**Hand-over note after the customer visit**

The buyer is an integrator that fits robots to hospitals, one site at a time. It needs a mobile robot that drives itself through wards and corridors and disinfects the air with UV-C lamps closed up inside it, while patients and staff are present. Its fitters also want to put their own equipment on the same base, up to 50 kg, and to swap it on site. Expect 60 robots a year.

- **Size:** at most 650 mm wide, 700 long and 1,150 high, so that staff see over it. It must turn round in a lobby 900 mm wide.
- **Mass:** under 90 kg with the air unit. One person must be able to push a dead robot aside.
- **Driving:** 1.0 m/s among people, over 10 mm door sills, on dry and freshly mopped floors.
- **Running time:** 5 hours at 230 W.
- **Docks:** the sites' docks are fixed. Two flat spring contacts sit one above the other, 30 mm apart, centred 200 mm above the floor. They charge a 24 V battery with 15 A.
- **People:** it stops for anyone in its path, standing, or lying and 200 mm high, with detection to PL d. It also stops if it touches someone on any side.
- **Light:** no more than 0.2 µW/cm² of UV-C at 100 mm from any opening, for 8 hours a day.
- **Rough use:** 250 N leaning on top. A 150 N push at 0.9 m height must not tip it over. 150 N for a kick low down and for a blow on a stop button.
- **Cleaning:** wiped daily with disinfectant. A drink spilled on it must not reach the electrics.
- **Service:** the integrator's fitter changes filter, lamps and batteries on site, without lifting the air unit off.
- **Cost:** about €15,000 a robot to build, and no more than €30,000 for all tooling.

Processes and suppliers are open.

# The design

## Two weights to design for

Chassis and casters weigh 18 kg, the drives 15, the batteries 13, the electrics 4, skirt, waist, deck and seat 16, and the air unit 13.5. That makes about 80 kg, and 1 or 2 more with the leads. With a 50 kg unit in place of the 13.5 kg air unit, that becomes about 117 kg. The push gives 150 N × 0.9 m = 135 Nm of tipping moment.

## Choices that set the layout

| Question | Chosen | Alternative | Why it loses |
|---|---|---|---|
| Driven wheels | Two in the middle, four casters | Two at one end | The far corners swing a circle of about 1,150 mm; from the middle it is 800 |
| Drive wheel mounting | Sprung, ±10 mm | Rigid | Over a dip the casters carry the robot and the wheels spin |
| Touch detection | The whole skirt floats | Strips front and rear | The sides stay blind when it turns |
| Scanner height | In the waist, above the skirt | Slot in the skirt | It cuts the floating ring in two |
| Large covers | Vacuum-formed | Injection-moulded | Tools for a 558 × 598 mm deck would use up the tooling money |
| Air unit | Separate, on a common seat | Built into the base | The integrator could not swap it |

## Grip, sills and drive torque

Each wheel carrier slides on two 16 mm shafts. Two springs of 1.5 N/mm, pressed from 147 to 94 mm, give 160 N a wheel. With about 56 N of unsprung weight, the pair carries 432 N. On a wet floor (friction 0.3) that is 130 N of grip, or 1.6 m/s² at 80 kg, so scanner stops ramp at 1.5 m/s². That is close, on an assumed friction: stops on a mopped floor are to be tested, and the ramp lowered if the wheels slip. For a heavier unit the fitter screws the spring plate down 8 mm for each 10 kg.

| Axis | Needs | Has |
|---|---|---|
| Drive wheel, 150 mm | About 12 Nm on a 10 mm sill at 117 kg (334 N × 37 mm) | 0.95 Nm × 8 × 0.96 = 7.3 Nm rated, 21.9 peak |
| Wheel speed | 127 rpm for 1.0 m/s | 225 rpm |
| Brake | 130 to 259 N of grip at 80 kg, wet to dry | 1.47 Nm × 8 / 0.075 m = 157 N a wheel, 314 in all |
| Axle | 1,200 N, half of 117 kg with a shock factor of 2 | 1,200 N × 32 mm / 785 mm³ = 49 MPa |
| Caster | 135 N each at 117 kg | Rated 80 kg |

The axle has its own two bearings, so the gearbox's output carries little besides torque. The casters hang under welded outriggers. If two casters carry all 117 kg and trail outward, the rib sees 574 N × 56 mm / 288 mm³ = 112 MPa, with the shelf ignored.

## A skirt that is also the bumper

Four flat panels and four corners form one ring on eight rubber bobbins, 24 N/mm in all. A switch at each corner opens after 2 mm along its diagonal. That is 2.8 mm of straight push and about 75 N with the plungers' springs. At 0.2 m/s and 117 kg the ring would take up 2.3 J in 14 mm, plus what the motors add before they are cut off. A caster at its worst swivel angle leaves about 15 mm lengthwise, but in a skirt 580 mm wide it would leave only about 5 mm across. This is the price of casters set far out against tipping. So the skirt is 600 mm wide, which gives 15 mm across too, and the safety relay holds the creep to 0.1 m/s, where the ring needs only 7 mm for 0.6 J.

## Seeing over the skirt

Two scanners at opposite corners look out 284 mm above the floor. Their planes dip 6°, forward and backward, to 200 mm high at 0.75 m from the skirt and about 90 mm at 1.8 m. A stop from 1.0 m/s takes 0.33 m plus reaction. After a halt the robot creeps at 0.1 m/s until it has covered 1 m with the long field free.

## Air through, light kept in

Air enters behind the collar, rises through an H13 filter and past four 18 W lamps, and leaves by slots under a closed lid. Before the fan it passes a 136 mm hole in a black pan and turns round a 220 mm black disc, with 30 mm free below and above it. Light on that way meets black at least twice.

## One seat for any unit

A 5 mm top plate carries two unequal pins, four M8 nuts and a connector, whose mate floats on the unit. A unit turned round does not fit. With 500 N midway between its posts the plate sees 500 × 380 / 4 over 1,958 mm³ beside the pin holes, about 24 MPa. The cross beams below reach 100 mm out to the posts and see 125 N × 100 mm / 320 mm³ = 39 MPa. The plate overlaps the deck's opening by 18 mm or more, on a gasket, and spills run out through a 3 mm slit under the collar.

## Materials and processes at 60 a year

| Pieces | Material | Process | What it asks |
|---|---|---|---|
| Chassis plates, outriggers | S235 | Laser, bend, weld | Flat blanks, one jig |
| Wheel carriers | 6061 | Milling | Bores from three sides |
| Axles | C45 | Turning, grinding | All seats in one holding |
| Panels, waist, shell, door, shelves | 5052 | Laser, bend or roll | Reliefs beside the flanges |
| Skirt corners | ABS | Injection moulding | One shape for all four |
| Deck cover, collar | ABS | Vacuum forming | 3° draft |
| Posts | 6061 | Turning from hexagon bar | Equal lengths |
| Treads | Rubber | Moulded on the hub | Parting in the middle |

The skirt corner earns the one injection mould for a cover: 240 a year come from it. Aluminium above the chassis keeps the mass down.

Bought are motors with brake and safety encoder, gearboxes, bearings, casters, batteries, scanners, safety relay, computer, filter, lamps and fan.

## Leads, assembly and service

The drive's power electrics hang on the left side frame, controls and charging on the right. Leads cross through a window in each frame and rise through the waist floor. Motor leads have a slack bow for the suspension.

The chassis is welded and coated first, then takes electrics, drive units, batteries, skirt corners, waist, deck pan, skirt panels and deck cover. The air unit is built on the bench and lowered onto its pins.

Behind the door's four screws, a wedge drops the filter so that it slides out, and the lamps come out with their hatch as one cassette. Each battery slides out once a panel and its retainer are off. A standby battery feeds the brake release, so a dead robot can be pushed.

## Check against the brief

| Target | Verdict |
|---|---|
| Size | Met: 600 × 624 × 1,002 mm, over charging bars and signal lamp |
| Turning in 900 mm | Met in size: 800 mm |
| Under 90 kg; pushed by one person | About 80 kg by the sum of the pieces, up to 82 with the leads, to be weighed; push to be tested |
| 1.0 m/s | Met: 1.77 m/s available, limited to 1.0 |
| 10 mm sill, dry | To be tested: the drive wheel needs friction 0.58 at a crawl, and I assume 0.6 |
| 10 mm sill, wet | Missed at a crawl: front casters need 164 N, grip is 130 N, and the drive wheels need friction 0.58 against 0.3; it needs a run-up. Question to the buyer: may sills on mopped floors get ramps? |
| 5 hours | Met by calculation, with new packs: 25.6 V × 50 Ah / 230 W = 5.6 h. Below 90 % of their capacity they miss it, so a larger pack or a date for changing them is to be worked out |
| Dock | Met in position: bars 22 mm high, 30 mm apart, centred at 202 mm. Relay (40 A) and diode (60 A) can carry the 15 A; the charge is to be tried at a dock. To be tested: the contacts push on the floating skirt, and must stay well under the 75 N that trip it |
| Standing person, PL d | Scanners and encoders are rated PL d; safety relay and driver have no rating yet, so types rated PL d or better are to be chosen, and the whole chain calculated, then tested |
| Lying person | Missed nearer than 0.75 m and at the sides, where only the skirt finds them. Short-range PL d sensors must watch the floor all round the skirt; their type, places and cost are to be worked out, and how the robot still docks and turns in the lobby with them. The model below doesn't have these sensors yet, and no robot may be released without them |
| Stop on touch | To be tested at a creep. From 1.0 m/s at 80 kg it runs on under its brakes for about 0.15 m dry and 0.31 m wet, plus reaction, and the ring gives 15 mm, so scanners or short-range sensors must slow it before any touch; how is to be worked out |
| UV-C leak | To be measured on the first unit |
| 250 N lean | To be tested: lid sags about 3 mm, with 5 mm free |
| 150 N push | To be tested: on the casters 80 kg × 9.81 × 0.188 m = 148 Nm across, and 155 lengthwise, against 135; casters lift earlier. A robot under 74 kg would miss it across. At 80 kg that leaves under a tenth to spare, and less once the robot leans on its springs, so how far it rocks and whether it stays up are to be tested, across and lengthwise |
| 150 N kick | To be tested from all sides: 150 N / 24 N/mm = 6 mm, of the 15 that the casters leave |
| Stop button blow | Rear button met: 150 N × 36 mm on 91 mm of 3 mm panel at the screw line, 40 MPa, and about 89 MPa on the same width of the 2 mm deck pan below; 5052-H32 yields at 160 MPa or more. The one in the housing's 1.5 mm side is to be tested |
| 50 kg unit | Met for the seat: 24 MPa in the plate, which yields at 240, and even with all 500 N on one post 500 × 100 / 320 = 156 MPa in the beam, which yields at 235; driving to be tested |
| Spills and wiping | To be tested |
| Service on site | Met: all three come out with the air unit in place |
| Cost | Not costed: robot and tooling are to be priced before release; served by formed covers, one shared corner mould and laser-cut sheet |

design.py (build123d, millimetres) builds the pieces and their assembly, and ends with product, the parts list, where each made piece names the folder of its shop programs. Its other words: bodies: what moves as one, the first standing still; joins: how the copies of a body hold; joints: a tree, each at 0 in the pose drawn; stops: copies that meet at the end of a range; couples: gears, screws, belts and cables; rolls: how it runs on the floor; springs: their two ends; cables: drawn only; order: each copy with the way it comes from, and how far; show: about six seconds of the product at work; along: threaded on before the wire is fixed; in_place: wound, tied or threaded where it sits; carries: the load of its use; yearly: how many are made in a year; spec: the ratings, loads, sizes and flows of such a product; drives: what moves each axis; tools: tool points with their payload; unit: two parts of one bought reducer or screw. Part 1 of 4:

FILE: design.py
"""Hospital disinfection mobile robot: a two-wheeled carrier with a closed UV-C air unit on top.

It drives toward -y. Left and right are the robot's own: +x is its left side.
"""

from collections import namedtuple
from math import atan, cos, degrees, radians, sin, sqrt, tan

from build123d import *


def grid(x, y):
    """The four corners of a centred rectangle."""
    return [(x, y), (x, -y), (-x, y), (-x, -y)]


def row(x, y=0):
    return [(x, y), (-x, y)]


def column(y, x=0):
    return [(x, y), (x, -y)]


def polar(r, *angles):
    return [(r * cos(radians(a)), r * sin(radians(a))) for a in angles]


# Skirt: four flat panels between four round corners, narrower toward the floor
SKIRT_W, SKIRT_L, SKIRT_R = 600, 620, 75
SKIRT_Z0, SKIRT_Z1, SKIRT_IN = 25, 262, 14
SKIRT_LEAN = -degrees(atan(SKIRT_IN / (SKIRT_Z1 - SKIRT_Z0)))
CORNER_X, CORNER_Y = SKIRT_W / 2 - SKIRT_R, SKIRT_L / 2 - SKIRT_R
COVER_T, CORNER_T, RIM, SEAM = 2, 3, 12, 2
PANEL_FLANGE, CORNER_RIM, RIM_GAP = 20, 15, 3  # they run in under the waist floor, with this gap
PANEL_SCREW_Z, END_SCREW_X, SIDE_SCREW_Y = 116, 180, 220
LUG_HOLES, LUG_T, LUG_DRAFT = polar(41, -22.5, 22.5), 2.5, 1.2
HEM, HEM_SHORT = 12, 35  # each panel's lower flange stops short of the casters' axes, clear of their wheels

# Bumper: panels and corners make one stiff ring, which floats on eight rubber bobbins in shear, 24 N/mm in all
STROKE, BOBBIN, BOBBINS = 16, (16, 30, 8), column(47, -4)  # bobbin with its stud; places from a corner's axis, x outward
BRACKET_T, BRACKET_HALF, BRACKET_ENDS, BRACKET_TAB = 3, 58, (-26, 50), (52, 39)
LINK_W, LINK_TAIL, PEG_AT, PEG_SLOT = 10, 20, 13, 6
LINK_R = SKIRT_R - CORNER_RIM + LINK_W / 2
RIM_HOLES = polar(LINK_R, -16, 16)
BUMPER, BUMPER_OUT, BUMPER_HOLES, BUMPER_SET = (28, 50, 16), 19, column(18, 5), 2.5  # each switch slides this far both ways in its slots
PLUNGER_D, PLUNGER_BUSH, PLUNGER_GAP = 8, (13, 8), 0.5  # the gap is set with a shim, from below, with the skirt closed

# Waist: an octagon of four walls and four dark corner strips
WAIST_W, WAIST_L, WAIST_CUT, WAIST_Z1 = 450, 490, 58, 312
FLOOR_T, WALL_FOOT, WALL_HOLE = 3, 22, 14
FLOOR_Z = SKIRT_Z1 + RIM_GAP
FLOOR_TOP = FLOOR_Z + FLOOR_T
END_WALL, SIDE_WALL, STRIP = WAIST_W - 2 * (WAIST_CUT + SEAM), WAIST_L - 2 * (WAIST_CUT + SEAM), 78
WALL_SCREW, STRIP_SCREW = 95, 17  # from the middle
TIE_X, TIE_Z, TIE_W = 138, 301, 18  # two screws high on each end wall
SCANNER, SCANNER_HEAD, SCANNER_BODY, SCANNER_BACK = (80, 80, 95), 64, 40, 6  # its body lies under the floor
SCANNER_OUT, SCANNER_EYE, SCANNER_HOLES, HANGER_HOLES = 38, 72, row(18), row(17, 36)  # ahead of its strip; its beam above its foot
# The front scanner's plane dips forward and the rear one's backward: it is 200 high at 0.75 m from the skirt, and 90 at the field's end, 1.8 m.
SCAN_Z, SCAN_DIP = 284, 6
RISER_X, RISER = 150, (50, 130)  # cable ways through the floor

# Deck and collar: vacuum-formed, walls as they come off the tool
DRAFT = 3  # the least that comes off a raised tool
DECK_W, DECK_L, DECK_R, DECK_Z1, DECK_T, DECK_EDGE = 558, 598, 75, 402, 2.9, 6
DECK_SCREW_Y, DECK_SCREW_Z = 150, 324
WINDOW_Z, WINDOW_OVAL, WINDOW_TAIL = 369, (-22, 60, 28), (16, 44, 15)  # middle, length, height
LENS_RING = (18, 22, 0.5)
WINDOW_FLANGE, WINDOW_T, WINDOW_PLAY = (106, 42), 5, 0.3
COLLAR_W, COLLAR_L, COLLAR_R, COLLAR_Z0, COLLAR_Z1 = 446, 486, 80, 405, 532  # spills run out through the slit at its foot
COLLAR_T, COLLAR_EDGE, COLLAR_RIM = 2.5, 6, 7
COLLAR_SCREW_Y, COLLAR_SCREW_Z = 110, 420
DECK_OPENING = (410, 452, 62)  # roofed by the top plate
BUTTON_Y, BUTTON_Z, BUTTON_HOLE = 278, 350, 22.3  # on a recessed panel, inside the skirt's outline
BUTTON_U = {"Stop button": 92, "Key switch": 40, "Start button": 0, "Brake button": -40, "Charging socket": -90}  # along the rear
NOTCH, SWITCH_PANEL, SWITCH_HOLES = (250, 68, 10), (290, 77, 3), row(66, 232) + row(114, 232)

# Upright
SHELL_W, SHELL_L, SHELL_R, HEIGHT, SHELL_T = 370, 390, 100, 1000, 1.5

# Chassis
STEEL_T, FRAME_T, KEEL_Z, KEEL_L = 3, 4, 30, SKIRT_L - 2 * (SKIRT_IN + COVER_T + STROKE)
BAY_X, FRAME_L, MOTOR_WAY, FRAME_LAND = 86, 530, (84, 98), 15
FRAME_X, KEEL_TOP = BAY_X + FRAME_T, KEEL_Z + STEEL_T
PASS_Z, PASS = 205, (90, 60)  # cable window in each side frame
WELL_Y, SHELF_Z, SHELF_OUT, SHELF_R = 100, 100, (268, 279), 60
SHELF_TOP = SHELF_Z + STEEL_T
BEAM = (410, 30, 8)
BEAM_Z = FLOOR_Z - BEAM[2]
POSTS, POST_AF = grid(190, 150), 22
BATTERY, BATTERY_Y = (165, 197, 170), 50  # the bay takes a pack that is 2 over or under in each size
BATTERY_END = BATTERY_Y + BATTERY[1]
BATTERY_PAD, PAD_GAP, GLIDE = (100, 16, 10), 7, (150, 16, 5)  # foam under both hooks and on both walls, squeezed by 30 %
HANDLE, HANDLE_Z, BATTERY_NOSE, BATTERY_PLUG, SOCKET_Z = (96, 30, 8), 62, (36, 18, 14), (44, 30, 34), 117
RETAINER_W, RETAINER_WAY, RETAINER_HOLES, RETAINER_FOOT, RETAINER_SET = 144, (104, 124), row(60, 18), 29, 3
CONTACT_Z, CONTACT_BOSS, CONTACT_FLANGE, CONTACT_HOLES = 202, (112, 60), (144, 68), grid(64, 24)
BAR, BAR_V, BAR_HOLES, BAR_SEAT, LUG_SHEET = (100, 22, 4), 15, row(38), 2, 0.8
BAR_SLEEVE, SLEEVE_HOLE = (4.3, 6, 10), 6.1  # the terminals clamp metal on metal, through the block
CASTERS, CASTER_D, TRAIL = grid(208, 217), 75, 20  # as far out as their swivel circles leave the bumper its stroke
RIB, RIB_Y, RIB_TOE, GUSSET_L = (144, 24), CASTERS[0][1] - 19, 8, 82

# Drive unit, from the middle outward along x
WHEEL_D, WHEEL_B, TRACK, RIM_D, RATIO, EFFICIENCY = 150, 30, 480, 130, 8, 0.96
AXLE_Z = WHEEL_D / 2
CARRIER, CARRIER_X, CARRIER_Z = (40, 176, 70), 180, 44
CARRIER_TOP = CARRIER_Z + CARRIER[2]
SHAFT_X, SHAFT_Y, SHAFT_D, TRAVEL = CARRIER_X + CARRIER[0] / 2, 62, 16, 10
FLANGE_HOLES = polar(35, 45, 135, 225, 315)  # 60 mm servo flange: 70 bolt circle, 50 pilot, 14 shaft
GEARBOX_L, STATOR_L, BRAKE_L, ENCODER_L, PILOT = 58, 72, 28, 16, 3
MOTOR_X = CARRIER_X - GEARBOX_L
BEARING_D, BEARING_BORE, BEARING_B, BEARING_GAP, SEAL_D = 42, 20, 12, 6, 32  # 6004, k6 on the axle; the outer rings slide in an H7 seat
WAVE = (34, 41, 1)  # wave spring as fitted, 3 high when free; it takes up the stack's tolerance
BEARING_SEAT, SEAT_DEPTH, SUNK, SUNK_D = BEARING_D + 0.02, PILOT + WAVE[2] + 2 * BEARING_B + BEARING_GAP, 8, 9
KEY_END, KEY, KEY_DEPTH = 21, (5, 16), 3  # DIN 6885 key on a 14 shaft
AXLE_X, HUB_X = CARRIER_X + PILOT - KEY_END, TRACK / 2 - WHEEL_B / 2 - 3
LOCK_BORE, LOCK_D, LOCK_Z, DISH_Z, CAP_D, CAP_H, CAP_T = 18, 47, 4, 25, 56, 12, 3
AXLE_L, AXLE_TAP = HUB_X - AXLE_X + DISH_Z - 1 + CAP_H - CAP_T, 13
AXLE_COLLAR = KEY_END + WAVE[2] + BEARING_B
AXLE_SEATS = [  # diameter, from, to: gearbox, both bearings, wheel
    (13.99, 0, KEY_END), (BEARING_BORE + 0.01, KEY_END, AXLE_COLLAR),
    (BEARING_BORE + 0.01, AXLE_COLLAR + BEARING_GAP, HUB_X - AXLE_X), (LOCK_BORE - 0.02, HUB_X - AXLE_X, AXLE_L)]
SHAFT_TAP, SHAFT_STUD, WASHER = 14, 18, (6.6, 22, 2)
SHAFT_Z, FOOT_HOLE = KEEL_TOP + WASHER[2], 10.2
BUSH_D, BUSH_L, BUSH_FLANGE, BUSH_HOLES, BUSH_TAP = 28, 70, 6, grid(15.5, 11), 12  # LMH16LUU
# 1.5 N/mm. As drawn each spring presses with 80 N, which puts 55 % of the weight on the drive wheels, and 47 % at full droop.
# For a heavier module the spring plate is screwed down its stud, 8 mm for each 10 kg.
SPRING_D, SPRING_WIRE, SPRING_COILS, SPRING_FITTED, SPRING_FREE = 28, 2.5, 16, 94, 147
SPRING_Z, BUFFER_H, GUIDE = CARRIER_TOP + BUSH_FLANGE, 5, (22, 2.5)
SPRING_PLATE, JACK_L, JACK_NUT = (160, 36, 6), 60, 4
SPRING_TOP = SPRING_Z + SPRING_FITTED
BRIDGE_Z, BRIDGE_T, BRIDGE_W, BRIDGE_WAY, BRIDGE_HOLES = SPRING_TOP + SPRING_PLATE[2] + 2 * JACK_NUT, 4, 50, (76, 22), grid(12, 124)

# Inside the deck
PAN_OPENING, PAN_TOP = (350, 380), WAIST_Z1 + COVER_T
# The top plate is the moat's floor. It lies above the deck and laps over its opening, so that spills drip off its edge and run away outward.
PLATE, PLATE_Z, PLATE_T, DECK_SEAL = (448, 488, 81), DECK_Z1 + 2, 5, (6, 3)
PLATE_TOP = PLATE_Z + PLATE_T
WAIST_POST, DECK_POST, POST_TAP = (WAIST_Z1 - FLOOR_TOP, 12), (PLATE_Z - PAN_TOP, 16), 18  # body and stud
CAMERA_AT, CAMERA_FOOT, CAMERA_HOLES = (-7, -264), row(30, 30), row(22.5)
SPEAKER_AT, SPEAKER_HOLES = (130, -272), row(29)
IMU_HOLES = row(26)
COLLAR_FOOT = column(70, 215)  # outside the deck's gasket
POST_SEAL, CLOSED_NUT = (8.7, 14, 1), {4: 6, 8: 10}  # inside it, a bonded seal or a closed nut shuts each screw hole
MODULE_BOLTS, MODULE_PINS, PIN_L = grid(60, 213), {8: (0, 213), 10: (0, -213)}, 24  # unequal pins refuse a module that is turned round
PIN_SEAT, PIN_GUIDE, PIN_FLOAT = -0.02, 0.1, 1
PIN_BORE, PIN_SLOT = (d + PIN_GUIDE for d in MODULE_PINS)  # the small pin locates the module; the large one only clocks it, and floats lengthwise in a slot
PLUG_AT, PLUG_BODY, PLUG_NOSE, PLUG_LEAD, PLUG_BACK = (-100, 0), (18, 40), (12, 32, 11), 1.5, 20
SOCKET_FLANGE, SOCKET_HOLES, SOCKET_SEAL, SOCKET_SEAL_FREE = (28, 70), column(29), 1.2, 1.5
PLUG_FLANGE, PLUG_HOLES, PLUG_SHOULDER, PLUG_FLOAT = (24, 108, 3.8), column(46), (6, 4), 1  # the module's half floats on shoulder screws

# Air unit
BASE_T, RODS, ROD_L, SPACER = 8, grid(148, 130), 510, (10, 2)
BASE_TOP = PLATE_TOP + BASE_T
FILTER, FILTER_Z, GASKET, GASKET_FREE = (280, 340, 60), 536, 7, 10
FILTER_PLAY, GRIP_PLAY = RODS[0][0] - (SPACER[0] + FILTER[0]) / 2, 3.4  # foam pads of 4 fill both
WEDGE_T, WEDGE_PRONG, WEDGE_TIP, WEDGE_RAMP, WEDGE_KNOBS = 5, 20, 0.8, 30, row(66, 181)  # the filter slides in 2 clear, then the wedge lifts it
FILTER_SEAT = FILTER_Z + WEDGE_T
LAMP_SHELF_Z, FAN_DECK_Z, LID_T = FILTER_SEAT + FILTER[2] + GASKET, 904, 3
LID_Z, FAN_DECK_TOP, PUSH_Z = HEIGHT - LID_T, FAN_DECK_Z + COVER_T, 908
LID_POST_AF, LID_POST_THREADS, REST_THREADS, PILLAR_TAP = 13, (5, 4), (4, 4), 15
CHAMBER, CHAMBER_Z = (260, 300), LAMP_SHELF_Z + COVER_T
LAP, LAP_HOLE, LAP_Z = 32, 18, (680, 830)
WALL_GAP, TOP_SEAL, TOP_SEAL_FREE, SEAL_W = 3, 4, 6, 12
HATCH_Z, HATCH, HATCH_WAY, HATCH_HOLES = 750, (248, 216), (196, 160), grid(117, 60) + column(100)
HATCH_STANDOFF, HATCH_SEAL_FREE = 5, 5
REST, REST_SLOT, REST_PILLAR, REST_AF, REST_HOLES = (170, 140), (44, 23), 215, 10, column(50)
LIP, LIP_HOLE, LIP_SCREW = 26, 16, 40
EDGE_LIP, EDGE_ANGLE = 14, 38  # narrow lips in the rear corners hold the shell's edges beside the door
DUCT, DUCT_AT, REAR_DUCT_AT = (40, 22), (-163, 0), (20, 171)  # finished plugs pass before the split grommets go in
CLEAT, CLEAT_HOLE, CLEAT_FOOT = (104, 24, 20), 12, row(25, 15)
INTAKE, INTAKE_Z, INTAKE_PITCH, DOOR_ANGLE = (8, 70), 473, 16, 45
OUTLET, OUTLET_Z, OUTLET_PITCH = (8, 54), 961, 12
LAMPS, HOLDER_HOLES = [(u, v) for v in (-50, 50) for u in (55, -55)], row(24)
BALLAST, BALLASTS, BALLAST_HOLES = (130, 38, 24), column(20), row(72)
INLET_HOLES, FAN_HOLES, BAFFLE_DROP = polar(79, 45, 135, 225, 315), polar(29, 45, 135, 225, 315), 30
BAFFLE_D, TRAP_HOLE, TRAP_GAP, PILLAR_STUD = 220, 136, 2.5, 10
BAFFLE_Z = FAN_DECK_Z - BAFFLE_DROP - COVER_T
TRAP_Z = BAFFLE_Z - BAFFLE_DROP - SHELL_T
FAN_PILLAR, FAN_REACH, FAN_BRIDGE_T = 80, 112, 3
FAN_Z, FAN_PILLARS = FAN_DECK_TOP + FAN_PILLAR, polar(FAN_REACH, 45, 135, 225, 315)
SENSOR_AT, SENSOR_HOLES, TOP_STOP, SIGNAL_AT = (-60, 176), row(13), (-70, 955), (0, 145)

# Circuit boards: size, and where the leads plug in
Board = namedtuple("Board", "w h plugs")
BOARD_T, BOARD_R, BOARD_EDGE, STANDOFF = 1.6, 2, 4, 12
BRAKE_BOARD = Board(50, 110, {"supply": (-12, 40), "standby": (11, 40), "enable": (12, 27), "driver": (12, 15), "release": (12, -16), "left": (-12, -40), "right": (12, -40)})
INTERFACE_BOARD = Board(130, 110, {
    "supply": (54, 38), "module": (12, 44), "signals": (-32, 46), "loop": (46, 0), "stop": (-54, 28), "imu": (22, -47), "data": (46, -47),
    "battery": (-2, -47), "key": (-16, -47), "start": (-30, -47), "main": (-44, -47), "charge": (-54, -14)})
LAMP_BOARD = Board(130, 76, {"supply": (-48, 22), "signals": (-30, -29), "left": (50, 22), "right": (50, 6), "fan": (22, -29), "stop": (-54, -12), "door": (52, -9), "light": (46, -21)})
BRAKE_BOARD_AT, INTERFACE_AT, LAMP_BOARD_AT = (-73, 188), (-118, 188), (0, -148)

# Bought electrics on the side frames and the waist floor: flange size, depth, screw holes, sockets
Unit = namedtuple("Unit", "w h depth holes plugs")
UNIT_FLANGE, MOUNT_T, SOCKET = 3, 4, 5
DRIVER = Unit(130, 90, 28, grid(60, 38), {
    "plus": (-40, 34), "minus": (-40, 10), "can": (-40, -26), "logic": (-15, -4), "enable": (-15, -34), "left": (8, 24), "left encoder": (10, -34),
    "brake": (38, 36), "right": (36, 4), "right encoder": (36, -24)})
CONTACTOR = Unit(42, 70, 40, column(28), {"in": (4, 11), "out": (4, -11), "coil": (-10, 6), "mirror": (-10, -6)})
PRECHARGE = Unit(66, 18, 16, row(27), {"in": (12, 0), "out": (-12, 0)})
BREAKER = Unit(46, 100, 36, column(44), {"in": (0, 26), "out": (0, -26)})
FUSE_BLOCK = Unit(46, 130, 26, column(59), {
    "drive": (-15, 42), "converters": (0, 42), "plus": (15, 42), "main": (-15, 21), "key": (0, 27), "charge": (15, 21), "rail": (-15, 0), "driver": (0, 6), "socket": (15, 0),
    "brakes": (-15, -21), "module": (0, -15), "safety": (15, -21), "return": (-15, -42), "minus": (0, -36), "bar": (15, -42)})
COMPUTER = Unit(156, 105, 48, grid(73, 42), {"supply": (-50, -36), "can": (-50, -12), "lan": (-50, 12), "data": (-50, 36), "camera": (-25, 36), "audio": (0, 36)})
SAFETY_RELAY = Unit(45, 120, 45, column(54), {
    "supply": (-15, -40), "coil 1": (0, -27), "coil 2": (-15, -20), "mirror": (-15, 0), "brakes": (-15, 20), "loop": (-15, 40), "bumper 1": (0, -40), "bumper 2": (0, -14), "driver": (0, 6),
    "left encoder": (0, 26), "right encoder": (0, 40), "bumper 3": (15, -40), "bumper 4": (15, -20), "front": (15, 0), "rear": (15, 20), "reset": (15, 40)})
DIODE = Unit(54, 26, 12, row(21), {"in": (-9, 0), "out": (9, 0)})
POWER_RELAY = Unit(32, 70, 30, column(28), {"in": (0, -13), "out": (0, 13), "coil": (0, 0)})
ROUTER = Unit(76, 100, 26, column(44), {"supply": (24, 26), "lan": (-24, 26), "front": (-24, -26), "rear": (0, 26), "left": (24, -26), "right": (0, -26)})
CONVERTER = Unit(74, 100, 32, column(44), {"in": (20, 20), "minus": (20, 0), "computer": (-20, -24), "router": (20, -24)})
REGULATOR = Unit(74, 110, 32, column(49), {"in": (-20, 20), "minus": (-20, 0), "out": (20, -24)})
STANDBY = Unit(60, 100, 26, column(44), {"lead": (10, 20)})
LEFT_UNITS = [
    ("Motor driver", DRIVER, -172, 180), ("Contactor", CONTACTOR, 130, 180), ("Contactor", CONTACTOR, 78, 180), ("Precharge resistor", PRECHARGE, 92, 232),
    ("Fuse block", FUSE_BLOCK, 180, 184), ("Breaker", BREAKER, 238, 195)]
RIGHT_UNITS = [
    ("Computer", COMPUTER, 182, 182), ("Safety relay", SAFETY_RELAY, 75, 180), ("Main relay", POWER_RELAY, -206, 185), ("Charge relay", POWER_RELAY, -244, 185),
    ("Charge diode", DIODE, -230, 240)]
FLOOR_UNITS = [("Router", ROUTER, -62, -76), ("Converter", CONVERTER, -62, 76), ("Regulator", REGULATOR, 62, 76), ("Standby battery", STANDBY, 62, -76)]
KNOB_D, KNOB_WAY, KNOB_AT = 42, (62, 48), (FRAME_X + BREAKER.depth / 2, LEFT_UNITS[-1][3])  # the breaker's knob, behind a hole of the rear panel

CLEAR = {3: 3.4, 4: 4.5, 5: 5.5, 6: 6.6, 8: 9, 10: 10.5, 12: 12.5}
WIDE = {3: 4, 4: 4.8, 5: 6}  # for covers, which are set to their seams
PITCH = {3: 0.5, 4: 0.7, 5: 0.8, 6: 1, 8: 1.25, 10: 1.5, 12: 1.75}
CLINCH = {4: (5.4, 7.9, 2), 5: (6.4, 8.7, 2), 6: (8.7, 11, 4), 8: (10.5, 12.7, 5.5)}  # hole, body, height
STANDOFF_D, LEAD_IN = 4.2, 0.5
EDGE_BREAK = 0.3  # on all cut edges of sheet metal; they are drawn square
ON, UNDER = (Align.CENTER, Align.CENTER, Align.MIN), (Align.CENTER, Align.CENTER, Align.MAX)
FLIP = Rot(180, 0, 0)


def up(spots, z=0):
    return [Pos(x, y, z) for x, y in spots]


def down(spots, z=0):
    return [Pos(x, y, z) * FLIP for x, y in spots]


def on(frames, places):
    """Each place in each frame."""
    return [f * p for f in frames for p in places]


def twice(places):
    """The places, and the same turned half round the robot."""
    return on([Rot(0, 0, 0), Rot(0, 0, 180)], places)


def on_wall(turn, half, top, lean, u, z):
    """A place on a wall, z axis outward. Turn 0 is the front, 90 the left side; the wall lies half from the middle at the height top."""
    return Rot(0, 0, turn) * Pos(u, -half - (top - z) * tan(radians(lean)), z) * Rot(90 - lean, 0, 0)


def on_skirt(turn, u, z):
    return on_wall(turn, (SKIRT_W if turn % 180 else SKIRT_L) / 2, SKIRT_Z1, SKIRT_LEAN, u, z)


def on_deck(turn, u, z):
    return on_wall(turn, (DECK_W if turn % 180 else DECK_L) / 2, DECK_Z1, DRAFT, u, z)


def on_collar(turn, u, z):
    return on_wall(turn, (COLLAR_W if turn % 180 else COLLAR_L) / 2, COLLAR_Z1, DRAFT, u, z)


def on_shell(turn, u, z):
    return on_wall(turn, (SHELL_W if turn % 180 else SHELL_L) / 2, 0, 0, u, z)


def on_chamber(turn, u, z):
    return on_wall(turn, CHAMBER[0 if turn % 180 else 1] / 2 + SHELL_T, 0, 0, u, z)


def behind(places, depth):
    return [p * Pos(0, 0, -depth) for p in places]


def board_holes(board):
    return grid(board.w / 2 - BOARD_EDGE, board.h / 2 - BOARD_EDGE)


def holes(d, places, depth=8):
    with Locations(*places):
        Hole(d / 2, depth)


def blind_thread(d, place, depth):
    """A tapped hole, with the core drilled three pitches further."""
    holes(d, [place], depth)
    holes(d - PITCH[d], [place], depth + 3 * PITCH[d])


def folded(plane, line, t):
    """Section of bent sheet, t thick, that lies to the left of the line; the inside radius is t."""
    near = [Vector(p) for p in line]
    ways = [(b - a).normalized() for a, b in zip(near, near[1:])]
    left = [Vector(-w.Y, w.X) for w in ways]
    far = [p + (a + b) * (t / (1 + a.dot(b))) for p, a, b in zip(near, [left[0], *left], [*left, left[-1]])]
    outside = [a.cross(b).Z > 0 for a, b in zip(ways, ways[1:])]
    with BuildSketch(plane) as section:
        with BuildLine():
            FilletPolyline(near, radius=[2 * t if o else t for o in outside])
            FilletPolyline(far, radius=[t if o else 2 * t for o in outside])
            Line(near[0], far[0])
            Line(near[-1], far[-1])
        make_face()
    return section.sketch


def profile(*points):
    """Half section (radius, height) of a round piece."""
    with BuildSketch(Plane.XZ) as section:
        with BuildLine():
            Polyline(points, close=True)
        make_face()
    return section.sketch


def rounded(w, l, r, z=0, middle=(0, 0)):
    with BuildSketch(Plane.XY.offset(z)) as outline:
        with Locations(middle):
            RectangleRounded(w, l, r)
    return outline.sketch


def ring(bore, outside, height, align=ON):
    with BuildPart() as part:
        Cylinder(outside / 2, height, align=align)
        Hole(bore / 2)
    return part.part


# Chassis

def make_keel():
    with BuildPart() as keel:
        with BuildSketch():
            Rectangle(2 * BAY_X, KEEL_L)
            with Locations(column(BATTERY_Y + BATTERY[1] / 2)):
                RectangleRounded(116, 150, 30, mode=Mode.SUBTRACT)
        extrude(amount=STEEL_T)
        holes(CLINCH[5][0], twice(on([Pos(0, BATTERY_END)], up(RETAINER_HOLES))))
    return keel.part


def side_frame(units, board, board_at):
    """A wall of the battery bays, with a window for the motor, one for the cables, others for air behind board and computer, and tapped holes for the electrics."""
    with BuildPart() as frame:
        with BuildSketch():
            with Locations((0, SKIRT_Z0)):
                RectangleRounded(FRAME_L, BEAM_Z - SKIRT_Z0, 4, align=(Align.CENTER, Align.MIN))
            with Locations((0, KEEL_TOP)):
                RectangleRounded(*MOTOR_WAY, 20, align=(Align.CENTER, Align.MIN), mode=Mode.SUBTRACT)
            with Locations((0, PASS_Z)):
                SlotOverall(*PASS, mode=Mode.SUBTRACT)
            with Locations(row((WELL_Y + RIB_Y) / 2, (KEEL_TOP + SHELF_Z) / 2)):
                SlotOverall(RIB_Y - WELL_Y - 30, 42, mode=Mode.SUBTRACT)
            for cooled, place in [(board, board_at), *[(unit, (u, z)) for _, unit, u, z in units if unit is COMPUTER]]:
                with Locations(place):
                    RectangleRounded(cooled.w - 2 * FRAME_LAND, cooled.h - 2 * FRAME_LAND, 8, mode=Mode.SUBTRACT)
        extrude(amount=FRAME_T)
        holes(4, [Pos(u + x, z + y) for _, unit, u, z in units for x, y in unit.holes])
        holes(STANDOFF_D, on([Pos(*board_at)], up(board_holes(board))))
    return frame.part


def make_left_frame():
    return side_frame(LEFT_UNITS, BRAKE_BOARD, BRAKE_BOARD_AT)


def make_right_frame():
    return side_frame(RIGHT_UNITS, INTERFACE_BOARD, INTERFACE_AT)


def inside_skirt(half, z):
    """How far from the middle a panel's inner face lies at that height."""
    return half + (SKIRT_Z1 - z) * tan(radians(SKIRT_LEAN)) - COVER_T / cos(radians(SKIRT_LEAN))


SKIRT_CORNERS = [Pos(sx * CORNER_X, sy * CORNER_Y) * Rot(0, 0, 45 + 90 * k) for k, (sx, sy) in enumerate(((1, 1), (-1, 1), (-1, -1), (1, -1)))]
BUMPERS = on(SKIRT_CORNERS, [Pos(BUMPER_OUT, 0, SHELF_TOP)])


def make_outrigger():
    """A hat section: the drive stands in its well, the casters hang under its shelves, and the skirt's bobbins and switches stand on them."""
    (out_x, out_y), wall = SHELF_OUT, WELL_Y + STEEL_T
    hat = [(-out_y, SHELF_Z), (-wall, SHELF_Z), (-wall, KEEL_Z), (wall, KEEL_Z), (wall, SHELF_Z), (out_y, SHELF_Z)]
    with BuildPart() as outrigger:
        extrude(folded(Plane.YZ.offset(FRAME_X), hat, STEEL_T), out_x - FRAME_X, dir=(1, 0, 0))
        extrude(rounded(2 * out_x, 2 * out_y, SHELF_R), SHELF_TOP, mode=Mode.INTERSECT)
        extrude(rounded(100, WHEEL_D + 10, 6, middle=(HUB_X + 48, 0)), 2 * KEEL_Z, mode=Mode.SUBTRACT)
        extrude(rounded(2 * (CORNER_X - BRACKET_HALF), 60, 6, middle=(0, FRAME_L / 2 + 30)), SHELF_TOP, mode=Mode.SUBTRACT)
        extrude(rounded(120, 40, 16, middle=(180, RIB_Y - 36)), SHELF_TOP, mode=Mode.SUBTRACT)
        with BuildSketch(Plane.XZ.offset(-WELL_Y)):
            with Locations((140, (KEEL_TOP + SHELF_Z) / 2)):
                SlotOverall(66, 32)
        extrude(amount=5, both=True, mode=Mode.SUBTRACT)
        with BuildSketch(Plane(BUMPERS[0])):
            with Locations(BUMPER_HOLES):
                SlotOverall(CLEAR[4] + 2 * BUMPER_SET, CLEAR[4])
        extrude(amount=-STEEL_T, mode=Mode.SUBTRACT)
        holes(CLINCH[5][0], on(SKIRT_CORNERS[:1], up(BOBBINS, SHELF_Z)))
        split(bisect_by=Plane.XZ, keep=Keep.BOTTOM)
        mirror(about=Plane.XZ)
        holes(CLEAR[12], up(CASTERS[:2], SHELF_Z))
        holes(CLINCH[6][0], on([Pos(SHAFT_X, 0)], up(BRIDGE_HOLES, SHELF_Z)))
        holes(FOOT_HOLE, up(column(SHAFT_Y, SHAFT_X), KEEL_Z))
    return outrigger.part


def make_caster_rib():
    """Stands on an outrigger's shelf, from the side frame out past a caster."""
    long, high = RIB
    with BuildPart() as rib:
        with BuildSketch():
            Polygon((0, 0), (long, 0), (long, RIB_TOE), (GUSSET_L + 10, high), (GUSSET_L / 2, high), (0, RIB_TOE), align=None)
        extrude(amount=STEEL_T / 2, both=True)
    return rib.part


def make_caster_gusset():
    """Under the rib; it leads the caster's moment down to the keel, clear of the swivel circle."""
    with BuildPart() as gusset:
        with BuildSketch():
            Polygon((0, 0), (0, KEEL_Z - SHELF_Z), (RIB_TOE / 2, KEEL_Z - SHELF_Z), (GUSSET_L, -RIB_TOE), (GUSSET_L, 0), align=None)
        extrude(amount=STEEL_T / 2, both=True)
    return gusset.part


def make_battery_stop():
    """A bulkhead that ties keel and side frames into a box, and hooks over the battery's inner edge."""
    high = BATTERY[2] + PAD_GAP
    with BuildPart() as stop:
        extrude(folded(Plane.YZ, [(0, -high), (0, 0), (24, 0)], STEEL_T), BAY_X, both=True)
        holes(120, [Pos(0, 0, -high / 2) * Rot(90, 0, 0)])
    return stop.part


def make_cross_beam():
    with BuildPart() as beam:
        Box(*BEAM, align=ON)
        holes(8, up(row(POSTS[0][0])), BEAM[2])
    return beam.part


def make_battery_retainer():
    """Pushed up against the battery in its slots, then screwed down; handle and socket stand in its window."""
    high = BATTERY[2] + PAD_GAP
    with BuildPart() as retainer:
        extrude(folded(Plane.YZ, [(-25, high), (0, high), (0, 0), (RETAINER_FOOT, 0)], STEEL_T), RETAINER_W / 2, both=True)
        with BuildSketch():
            with Locations(RETAINER_HOLES):
                SlotOverall(CLEAR[5] + 2 * RETAINER_SET, CLEAR[5], rotation=90)
        extrude(amount=STEEL_T, mode=Mode.SUBTRACT)
        with BuildSketch(Plane.XZ):
            with Locations((0, BATTERY[2] / 2)):
                RectangleRounded(*RETAINER_WAY, 12)
        extrude(amount=5, both=True, mode=Mode.SUBTRACT)
    return retainer.part


# Drive unit

def make_wheel_carrier():
    """Origin on the wheel's axis at the gearbox face; z runs outward, y up."""
    low, top, r, c = CARRIER_Z - AXLE_Z, CARRIER_TOP - AXLE_Z, BEARING_SEAT / 2, LEAD_IN
    upright = [Pos(u, top, CARRIER[0] / 2) * Rot(-90, 0, 0) for u in (SHAFT_Y, -SHAFT_Y)]
    with BuildPart() as carrier:
        with Locations((0, low)):
            Box(CARRIER[1], CARRIER[2], CARRIER[0], align=(Align.CENTER, Align.MIN, Align.MIN))
        revolve(profile((0, 0), (r + c, 0), (r, c), (r, SEAT_DEPTH), (SEAL_D / 2, SEAT_DEPTH), (SEAL_D / 2, CARRIER[0] - c), (SEAL_D / 2 + c, CARRIER[0]), (0, CARRIER[0])), Axis.Z, mode=Mode.SUBTRACT)
        with Locations(up(FLANGE_HOLES, CARRIER[0])):
            CounterBoreHole(CLEAR[5] / 2, SUNK_D / 2, SUNK)
        with Locations(upright):
            CounterSinkHole(BUSH_D / 2, BUSH_D / 2 + c, counter_sink_angle=90)
        for place in on(upright, up(BUSH_HOLES)):
            blind_thread(4, place, BUSH_TAP)
    return carrier.part


def make_top_bracket():
    wall, rise = WELL_Y, BRIDGE_Z - SHELF_TOP
    foot = BRIDGE_HOLES[0][1] + 14
    with BuildPart() as bracket:
        extrude(folded(Plane.YZ, [(-foot, 0), (-wall, 0), (-wall, rise), (wall, rise), (wall, 0), (foot, 0)], BRIDGE_T), BRIDGE_W / 2, both=True)
        with BuildSketch(Plane.XZ):
            with Locations((0, rise / 2)):
                SlotOverall(*BRIDGE_WAY, rotation=90)
        extrude(amount=foot, both=True, mode=Mode.SUBTRACT)
        holes(CLEAR[6], up(BRIDGE_HOLES))
        holes(CLEAR[10], up(column(SHAFT_Y), rise))
        holes(CLEAR[8], [Pos(0, 0, rise)])
    return bracket.part


def stud(d, z, length, way):
    """Outline of a threaded end that leaves a shoulder at z, with its relief, from the shoulder to the axis."""
    relief, root = 2 * PITCH[d], d / 2 - 0.75 * PITCH[d]
    return [(root, z), (root, z + way * relief), (d / 2, z + way * relief), (d / 2, z + way * (length - 1)), (d / 2 - 1, z + way * length), (0, z + way * length)]


def make_guide_shaft():
    """16 g6 bar, M10 above. The screw in its foot holds a washer that keeps the sprung unit together; its head locates in the outrigger."""
    r, long, c = SHAFT_D / 2 - 0.01, BRIDGE_Z - SHAFT_Z, LEAD_IN
    with BuildPart() as shaft:
        revolve(profile((0, 0), (r - c, 0), (r, c), (r, long - c), (r - c, long), *stud(10, long, SHAFT_STUD, 1)), Axis.Z)
        blind_thread(6, FLIP, SHAFT_TAP)
    return shaft.part


def make_spring_guide():
    """Guides the spring and backs the upper buffer."""
    return ring(GUIDE[0] - 2 * GUIDE[1], GUIDE[0], BRIDGE_Z - SPRING_Z - TRAVEL - BUFFER_H)


def make_spring_plate():
    """Seats both springs of a wheel; two nuts set it on the stud that hangs from the top bracket."""
    long, wide, t = SPRING_PLATE
    with BuildPart() as plate:
        with BuildSketch():
            SlotOverall(long, wide, rotation=90)
        extrude(amount=t)
        holes(GUIDE[0] + 0.6, up(column(SHAFT_Y)))
        holes(CLEAR[8], [Pos()])
    return plate.part


def make_spring():
    return ring(SPRING_D - 2 * SPRING_WIRE, SPRING_D, SPRING_FITTED)


def make_axle():
    (drive, _, inner), (seat, _, collar), (_, outer, shoulder), (wheel, _, end) = [(d / 2, z0, z1) for d, z0, z1 in AXLE_SEATS]
    c = LEAD_IN
    with BuildPart() as axle:
        revolve(profile((0, 0), (drive - c, 0), (drive, c), (drive, inner), (seat - c, inner), (seat, inner + c), (seat, collar), (12.5, collar), (12.5, outer),
                        (seat, outer), (seat, shoulder - 0.3), (seat - 0.3, shoulder), (wheel, shoulder), (wheel, end - c), (wheel - c, end), (0, end)), Axis.Z)
        with BuildSketch(Plane.YZ.offset(7 - KEY_DEPTH)):
            with Locations((0, KEY_END / 2)):
                SlotOverall(KEY[1], KEY[0], rotation=90)
        extrude(amount=KEY[0], mode=Mode.SUBTRACT)
        blind_thread(6, Pos(0, 0, end), AXLE_TAP)
    return axle.part


def make_wheel_hub():
    r, back, c = RIM_D / 2, TRACK / 2 - WHEEL_B / 2 - HUB_X, LEAD_IN
    face, bore, lock = back + WHEEL_B, LOCK_BORE / 2, LOCK_D / 2
    with BuildPart() as hub:
        revolve(profile((bore, 0), (20, 0), (20, back), (r, back), (r, face), (57, face), (57, DISH_Z), (CAP_D / 2, DISH_Z), (CAP_D / 2, DISH_Z - 1),
                        (lock + c, DISH_Z - 1), (lock, DISH_Z - 1 - c), (lock, LOCK_Z), (bore, LOCK_Z)), Axis.Z)
    return hub.part


def make_tread():
    with BuildPart() as tread:
        Cylinder(WHEEL_D / 2, WHEEL_B)
        fillet(tread.edges().filter_by(GeomType.CIRCLE), 4)
        Hole(RIM_D / 2)
    return tread.part


def make_hub_cap():
    r, room = CAP_D / 2 - 0.1, LOCK_D / 2 + 1
    with BuildPart() as cap:
        revolve(profile((room, 0), (r - 0.3, 0), (r, 0.3), (r, CAP_H - 2), (r - 2, CAP_H), (CLEAR[6] / 2, CAP_H), (CLEAR[6] / 2, CAP_H - CAP_T), (room, CAP_H - CAP_T)), Axis.Z)
    return cap.part


# Skirt

BRACKET_Z = SHELF_TOP + BOBBIN[1]
BRACKET_TOP = BRACKET_Z + BRACKET_T
PEGS = [Rot(0, 0, 45 * way) * Pos(LINK_R, way * PEG_AT) for way in (1, -1)]


def corner_radius(z):
    return SKIRT_R + (SKIRT_Z1 - z) * tan(radians(SKIRT_LEAN))


def quarter_cone(low, wall=0):
    """The corner's outside, filled to its axis and even about +x; with a wall, the room inside it."""
    top = SKIRT_Z1 - wall
    with BuildPart() as cone:
        with BuildSketch(Plane.XZ.rotated((0, 0, -45))) as section:
            Polygon((0, low), (corner_radius(low) - wall, low), (corner_radius(top) - wall, top), (0, top), align=None)
            fillet(section.vertices().sort_by(Axis.X)[-1], 2 * COVER_T - wall)
        revolve(axis=Axis.Z, revolution_arc=90)
    return cone.part


def corner_lug(z, t, tip, seat):
    """A shelf inside the corner, flat below and drafted above; it is t thick at x = seat"""
    top = lambda x: z + t + (x - seat) * tan(radians(LUG_DRAFT))
    with BuildPart() as lug:
        with BuildSketch(Plane.XZ):
            Polygon((tip, z), (SKIRT_R, z), (SKIRT_R, top(SKIRT_R)), (tip, top(tip)), align=None)
        extrude(amount=SKIRT_R, both=True)
        add(quarter_cone(SKIRT_Z0), mode=Mode.INTERSECT)
    return lug.part


def skirt_shell():
    """A moulded quarter cone with a rim, and a lug that lies on its bracket."""
    with BuildPart() as corner:
        add(quarter_cone(SKIRT_Z0))
        add(quarter_cone(0, CORNER_T), mode=Mode.SUBTRACT)
        holes(2 * (SKIRT_R - CORNER_RIM), [Pos(0, 0, SKIRT_Z1)])
        add(corner_lug(BRACKET_TOP, LUG_T, 29, 43))
        fillet([e for e in corner.edges() if abs(e.center().Z - BRACKET_TOP) < 2 * LUG_T and e.length > 90], 1)
    return corner.part


def make_skirt_corner():
    with BuildPart() as corner:
        add(skirt_shell())
        holes(WIDE[5], up(LUG_HOLES, BRACKET_TOP))
        holes(CLEAR[3], up(RIM_HOLES, SKIRT_Z1))
    return corner.part


def make_skirt_bracket():
    """Rides on two bobbins and joins a corner to both its panels. Each tab has a hole for either kind of panel, so one bracket serves all corners"""
    (inner, outer), (wide, drop) = BRACKET_ENDS, BRACKET_TAB
    wall = lambda z: (inside_skirt(SKIRT_R, z), z - BRACKET_Z)
    square = Rot(0, 0, -45)
    with BuildPart() as bracket:
        with BuildSketch():
            Rectangle(2 * BRACKET_HALF, 2 * BRACKET_HALF, rotation=45)
            with Locations((inner, 0)):
                Rectangle(outer - inner, 4 * BRACKET_HALF, align=(Align.MIN, Align.CENTER), mode=Mode.INTERSECT)
        extrude(amount=BRACKET_T)
        tab = [wall(BRACKET_TOP - drop), wall(BRACKET_TOP), (BRACKET_HALF, BRACKET_T)]
        extrude(square * folded(Plane.YZ.offset(wide / 2 - BRACKET_HALF), tab, BRACKET_T), wide / 2, both=True)
        holes(CLINCH[5][0], [square * Pos(0, 0, -BRACKET_Z) * on_wall(180, SKIRT_R, SKIRT_Z1, SKIRT_LEAN, u, PANEL_SCREW_Z) for u in (CORNER_X - END_SCREW_X, CORNER_Y - SIDE_SCREW_Y)])
        mirror(about=Plane.XZ)
        holes(CLEAR[5], up(BOBBINS))
        holes(CLINCH[5][0], up(LUG_HOLES))
    return bracket.part


def make_rim_link():
    """Lies under a corner's rim. A screw head on each tail stands in a notch of a panel's flange, which closes the ring at the top"""
    ends = [(peg * Pos(0, way * (LINK_TAIL - PEG_AT))).position for peg, way in zip(PEGS, (1, -1))]
    with BuildPart() as link:
        with BuildSketch():
            with BuildLine():
                FilletPolyline(ends[0], (LINK_R / cos(radians(45)), 0), ends[1], radius=LINK_R)
            trace(line_width=LINK_W)
        extrude(amount=COVER_T, dir=(0, 0, 1))
        holes(3, up(RIM_HOLES) + PEGS)
    return link.part


def on_panel(u, z):
    return on_wall(0, 0, 0, SKIRT_LEAN, u, z - SKIRT_Z1)


def skirt_panel(half, screw, caster):
    """Origin in the middle of its upper outer edge; both long edges are turned in, the lower one between two reliefs."""
    low, hem, relief = SKIRT_Z0 - SKIRT_Z1, caster - HEM_SHORT, 2.5 * COVER_T
    with BuildPart() as panel:
        extrude(folded(Plane.YZ, [(PANEL_FLANGE, 0), (0, 0), (SKIRT_IN, low)], COVER_T), half - SEAM, both=True)
        with BuildSketch():
            with Locations(row(half - PEG_AT, PANEL_FLANGE)):
                SlotCenterToCenter(2 * (PANEL_FLANGE + LINK_R - SKIRT_R), PEG_SLOT, rotation=90)
        extrude(amount=-COVER_T, mode=Mode.SUBTRACT)
        with BuildSketch(on_panel(0, SKIRT_Z0)):
            Rectangle(2 * (hem + COVER_T), 2 * relief)  # bend reliefs
        extrude(amount=5, both=True, mode=Mode.SUBTRACT)
        extrude(folded(Plane.YZ, [(SKIRT_IN / 2, low / 2), (SKIRT_IN, low), (SKIRT_IN + HEM, low)], COVER_T), hem, both=True)
        holes(WIDE[5], [on_panel(u, PANEL_SCREW_Z) for u in (screw, -screw)])
    return panel.part


def make_front_panel():
    return skirt_panel(CORNER_X, END_SCREW_X, CASTERS[0][0])


def make_side_panel():
    return skirt_panel(CORNER_Y, SIDE_SCREW_Y, CASTERS[0][1])


def make_rear_panel():
    """The battery hatch, which carries the charging contacts and leaves the main switch free"""
    place = on_panel(0, CONTACT_Z)
    with BuildPart() as panel:
        add(make_front_panel())
        extrude(place * rounded(CONTACT_BOSS[0] + 0.6, CONTACT_BOSS[1] + 0.6, 6.3), 5, both=True, mode=Mode.SUBTRACT)
        holes(CLEAR[4], on([place], up(CONTACT_HOLES)))
        with BuildSketch(on_panel(-KNOB_AT[0], KNOB_AT[1])):
            SlotOverall(*KNOB_WAY)
        extrude(amount=5, both=True, mode=Mode.SUBTRACT)
    return panel.part


def make_contact_block():
    """Origin on the panel's outer face"""
    with BuildPart() as block:
        extrude(rounded(*CONTACT_FLANGE, 6, -COVER_T), -6)
        extrude(rounded(*CONTACT_BOSS, 6, -COVER_T), 6)
        for v in (BAR_V, -BAR_V):
            extrude(rounded(BAR[0] + 0.4, BAR[1] + 0.4, 4.2, BAR_SEAT, (0, v)), 2, mode=Mode.SUBTRACT)
        holes(CLEAR[4], up(CONTACT_HOLES), 10)
        holes(SLEEVE_HOLE, on(up(column(BAR_V)), up(BAR_HOLES)), 10)
    return block.part


def make_charging_bar():
    with BuildPart() as bar:
        extrude(rounded(BAR[0], BAR[1], 4), BAR[2])
        with Locations(up(BAR_HOLES, BAR[2])):
            CounterSinkHole(CLEAR[4] / 2, 4.5, counter_sink_angle=90)
    return bar.part


# Waist

END_WALLS = twice([Pos(0, -WAIST_L / 2)])
SIDE_WALLS = twice([Rot(0, 0, 90) * Pos(0, -WAIST_W / 2)])
STRIPS = [Pos(sx * (WAIST_W - WAIST_CUT) / 2, sy * (WAIST_L - WAIST_CUT) / 2) * Rot(0, 0, turn) for sx, sy, turn in ((1, -1, 45), (-1, 1, 225), (1, 1, 135), (-1, -1, 315))]
WALL_HOLES = on(END_WALLS + SIDE_WALLS, up(row(WALL_SCREW, WALL_HOLE)))
STRIP_HOLES = on(STRIPS, up(row(STRIP_SCREW, WALL_HOLE)))
FLOOR_UNIT_HOLES = [Pos(u + x, v + y) for _, unit, u, v in FLOOR_UNITS for x, y in unit.holes]
FLOOR_NUTS = WALL_HOLES + STRIP_HOLES + up(IMU_HOLES) + FLOOR_UNIT_HOLES
TIE_SCREWS = [on_wall(turn, WAIST_L / 2, 0, 0, u, TIE_Z) for turn in (0, 180) for u in (TIE_X, -TIE_X)]
HANGERS = on(STRIPS[:2], up(HANGER_HOLES))
SCAN_TILT = SCAN_DIP * cos(radians(45))  # a scanner stands across its corner, so the dip is as much roll as pitch

SCAN_ROLL, SCAN_PITCH = Pos(0, -SCANNER_OUT, SCAN_Z - FLOOR_TOP) * Rot(0, -SCAN_TILT, 0), Rot(SCAN_TILT, 0, 0) * Pos(0, 0, -SCANNER_EYE)


def make_waist_floor():
    with BuildPart() as floor:
        with BuildSketch():
            RectangleRounded(SKIRT_W - 2 * RIM, SKIRT_L - 2 * RIM, SKIRT_R - RIM)
            with Locations(row(RISER_X)):
                SlotOverall(RISER[1], RISER[0], rotation=90, mode=Mode.SUBTRACT)
            with Locations(column(194)):
                RectangleRounded(260, 46, 15, mode=Mode.SUBTRACT)  # air ways to the deck
        extrude(amount=FLOOR_T)
        holes(SCANNER_HEAD + 6, on(STRIPS[:2], [Pos(0, -SCANNER_OUT)]))
        holes(CLEAR[8], up(POSTS))
        holes(CLINCH[4][0], FLOOR_NUTS + HANGERS)
    return floor.part


def waist_wall(long, screw):
    """An angle with a mitred foot; origin under the middle of its outer face."""
    with BuildPart() as wall:
        extrude(folded(Plane.YZ, [(0, WAIST_Z1 - FLOOR_TOP - COVER_T), (0, 0), (WALL_FOOT, 0)], COVER_T), long / 2, both=True)
        with BuildSketch():
            Polygon((long / 2, 2 * COVER_T + 0.5), (long / 2, WALL_FOOT), (long / 2 - 10, WALL_FOOT), align=None)
            mirror(about=Plane.YZ)
        extrude(amount=COVER_T, both=True, mode=Mode.SUBTRACT)
        holes(CLEAR[4], up(row(screw, WALL_HOLE)))
    return wall.part


def make_end_wall():
    with BuildPart() as wall:
        add(waist_wall(END_WALL, WALL_SCREW))
        holes(WIDE[4], on([Rot(90, 0, 0)], up(row(TIE_X, TIE_Z - FLOOR_TOP))))
    return wall.part


def make_side_wall():
    return waist_wall(SIDE_WALL, WALL_SCREW)


def make_corner_strip():
    return waist_wall(STRIP, STRIP_SCREW)


def make_scanner_bracket():
    """Screwed under the floor, behind the corner strip's nuts. Its lower bend runs askew and stands open, which gives the scan plane its dip"""
    high, web, half, leg = -FLOOR_T - COVER_T, WALL_HOLE + 9, 26, 8
    toe, heel = ((SCAN_PITCH * Pos(0, y, -COVER_T)).position for y in (-20, 0))
    back = web + SCANNER_OUT
    low, seat = heel.Z + (back - heel.Y) * tan(radians(SCAN_TILT)), SCAN_ROLL * SCAN_PITCH
    with BuildPart() as bracket:
        extrude(folded(Plane.YZ, [(web, high - leg), (web, high), (HANGER_HOLES[0][1] + 8, high)], COVER_T), half, both=True)
        with BuildSketch(Plane.XZ.offset(-web)):
            Polygon((half, high - leg), (-half, high - leg), *[(p.X, p.Z) for x in (-half, half) for p in [(SCAN_ROLL * Pos(x, 0, low + leg)).position]], align=None)
        extrude(amount=COVER_T)
        extrude(SCAN_ROLL * folded(Plane.YZ, [(toe.Y, toe.Z), (back, low), (back, low + leg)], COVER_T), half, both=True)
        holes(CLEAR[4], up(HANGER_HOLES))
        holes(CLEAR[5], on([seat], up(SCANNER_HOLES)))
        holes(22, [seat])
    return bracket.part


def post(long, thread):
    """Hexagon bar with an M8 stud below and an M8 hole above"""
    with BuildPart() as part:
        with BuildSketch():
            RegularPolygon(POST_AF / 2, 6, major_radius=False)
        extrude(amount=long)
        revolve(profile((0, 0), *stud(8, 0, thread, -1)), Axis.Z)
        blind_thread(8, Pos(0, 0, long), POST_TAP)
    return part.part


def make_waist_post():
    return post(*WAIST_POST)


def make_deck_post():
    return post(*DECK_POST)


# Deck and collar

DECK_SCREWS = [on_deck(turn, u, DECK_SCREW_Z) for turn in (90, 270) for u in (DECK_SCREW_Y, -DECK_SCREW_Y)]
COLLAR_SCREWS = [on_collar(turn, u, COLLAR_SCREW_Z) for turn in (90, 270) for u in (COLLAR_SCREW_Y, -COLLAR_SCREW_Y)]
PAN_NUTS = on([Pos(*CAMERA_AT)], up(CAMERA_FOOT)) + on([Pos(*SPEAKER_AT)], up(SPEAKER_HOLES)) + up(SWITCH_HOLES)
FLARE = tan(radians(DRAFT))


def tier(w, l, r, high, edge, wall=0, below=0):
    """A drafted, rounded block, w by l at its top; with a wall, the room inside it."""
    side = wall / cos(radians(DRAFT))
    with BuildPart() as block:
        loft([rounded(w + 2 * grow, l + 2 * grow, r + grow, z) for z in (-below, high - wall) for grow in [(high - z) * FLARE - side]], ruled=True)
        fillet(block.edges().group_by(Axis.Z)[-1], edge - wall)
    return block.part


def keyhole(play=0):
    with BuildSketch() as outline:
        for u, long, high in (WINDOW_OVAL, WINDOW_TAIL):
            with Locations((u, 0)):
                SlotOverall(long - 2 * play, high - 2 * play)
        fillet([v for v in outline.vertices() if abs(abs(v.Y) - WINDOW_TAIL[2] / 2 + play) < 0.01 and v.X < WINDOW_TAIL[0]], 12 + play)
    return outline.sketch


DECK = (DECK_W, DECK_L, DECK_R, DECK_Z1 - WAIST_Z1, DECK_EDGE)
COLLAR = (COLLAR_W, COLLAR_L, COLLAR_R, COLLAR_Z1 - COLLAR_Z0, COLLAR_EDGE)
COLLAR_OPENING = (COLLAR_W - 2 * COLLAR_RIM, COLLAR_L - 2 * COLLAR_RIM, COLLAR_R - COLLAR_RIM)


def notch():
    """Open at the rear wall's lower edge, so that the cover lifts off past the buttons"""
    return rounded(NOTCH[0], 2 * NOTCH[1], NOTCH[2])


def make_deck_cover():
    own = Pos(0, 0, -WAIST_Z1)
    with BuildPart() as cover:
        add(tier(*DECK))
        add(tier(*DECK, DECK_T, 1), mode=Mode.SUBTRACT)
        extrude(rounded(*DECK_OPENING), DECK_Z1, mode=Mode.SUBTRACT)
        extrude(own * on_wall(0, DECK_L / 2, 0, 0, 0, WINDOW_Z) * keyhole(), 8, both=True, mode=Mode.SUBTRACT)
        extrude(Plane.XZ.offset(-DECK_L / 2) * notch(), 8, both=True, mode=Mode.SUBTRACT)
        holes(WIDE[4], on([own], DECK_SCREWS))
    return cover.part


def make_window():
    """Dark acrylic that passes infrared. It stands flush in the deck's keyhole; its flange is bonded behind the wall."""
    with BuildPart() as window:
        extrude(rounded(*WINDOW_FLANGE, 6, -DECK_T, (CAMERA_AT[0], 0)), DECK_T - WINDOW_T)
        extrude(keyhole(WINDOW_PLAY), -DECK_T)
        with Locations((WINDOW_OVAL[0], 0, -LENS_RING[2])):
            add(ring(*LENS_RING), mode=Mode.SUBTRACT)
    return window.part


def make_collar():
    with BuildPart() as collar:
        add(tier(*COLLAR))
        add(tier(*COLLAR, COLLAR_T, 1), mode=Mode.SUBTRACT)
        extrude(rounded(*COLLAR_OPENING), COLLAR_Z1, mode=Mode.SUBTRACT)
        holes(WIDE[4], on([Pos(0, 0, -COLLAR_Z0)], COLLAR_SCREWS))
    return collar.part


def make_deck_pan():
    """The waist's ceiling; its side flanges take the deck cover's screws, and four lanced tabs those of the end walls."""
    grow = DECK[3] * FLARE - DECK_T / cos(radians(DRAFT))
    edge, flange, gap, high = DECK_W / 2 + grow, DECK_SCREW_Y + 30, 2, 22
    wall, drop = WAIST_L / 2 - COVER_T, WAIST_Z1 - TIE_Z + 7
    with BuildPart() as pan:
        with BuildSketch():
            RectangleRounded(DECK_W + 2 * (grow - gap), DECK_L + 2 * (grow - gap), DECK_R + grow - gap)
            RectangleRounded(*PAN_OPENING, 30, mode=Mode.SUBTRACT)
            with Locations(row(edge)):
                RectangleRounded(16, 2 * flange + 6, 1, mode=Mode.SUBTRACT)
            with Locations(SPEAKER_AT):
                with GridLocations(7, 0, 5, 1):
                    SlotOverall(26, 3.5, rotation=90, mode=Mode.SUBTRACT)
            with Locations(grid(TIE_X, wall - 9)):
                RectangleRounded(TIE_W + 5, 28, 1, mode=Mode.SUBTRACT)
        extrude(amount=COVER_T)
        for turn in (0, 180):
            for x in (TIE_X, -TIE_X):
                extrude(Rot(0, 0, turn) * folded(Plane.YZ.offset(x), [(-wall - 6, 0), (-wall, 0), (-wall, -drop)], COVER_T), TIE_W / 2, both=True)
        lip = extrude(folded(Plane.XZ, [(edge - 9, 0), (edge, 0), (edge - high * FLARE, high)], COVER_T), flange, both=True)
        mirror(lip, Plane.YZ)
        holes(CLEAR[8], up(POSTS))
        holes(CLINCH[4][0], PAN_NUTS + on([Pos(0, 0, -WAIST_Z1)], DECK_SCREWS + TIE_SCREWS), 6)
    return pan.part


def make_camera_bracket():
    eye = WINDOW_Z - PAN_TOP
    with BuildPart() as bracket:
        extrude(folded(Plane.YZ, [(0, eye + 12), (0, 0), (CAMERA_FOOT[0][1] + 8, 0)], COVER_T), 40, both=True)
        holes(CLEAR[4], up(CAMERA_FOOT))
        holes(CLEAR[3], on([Pos(0, 0, eye) * Rot(90, 0, 0)], up(CAMERA_HOLES)))
    return bracket.part
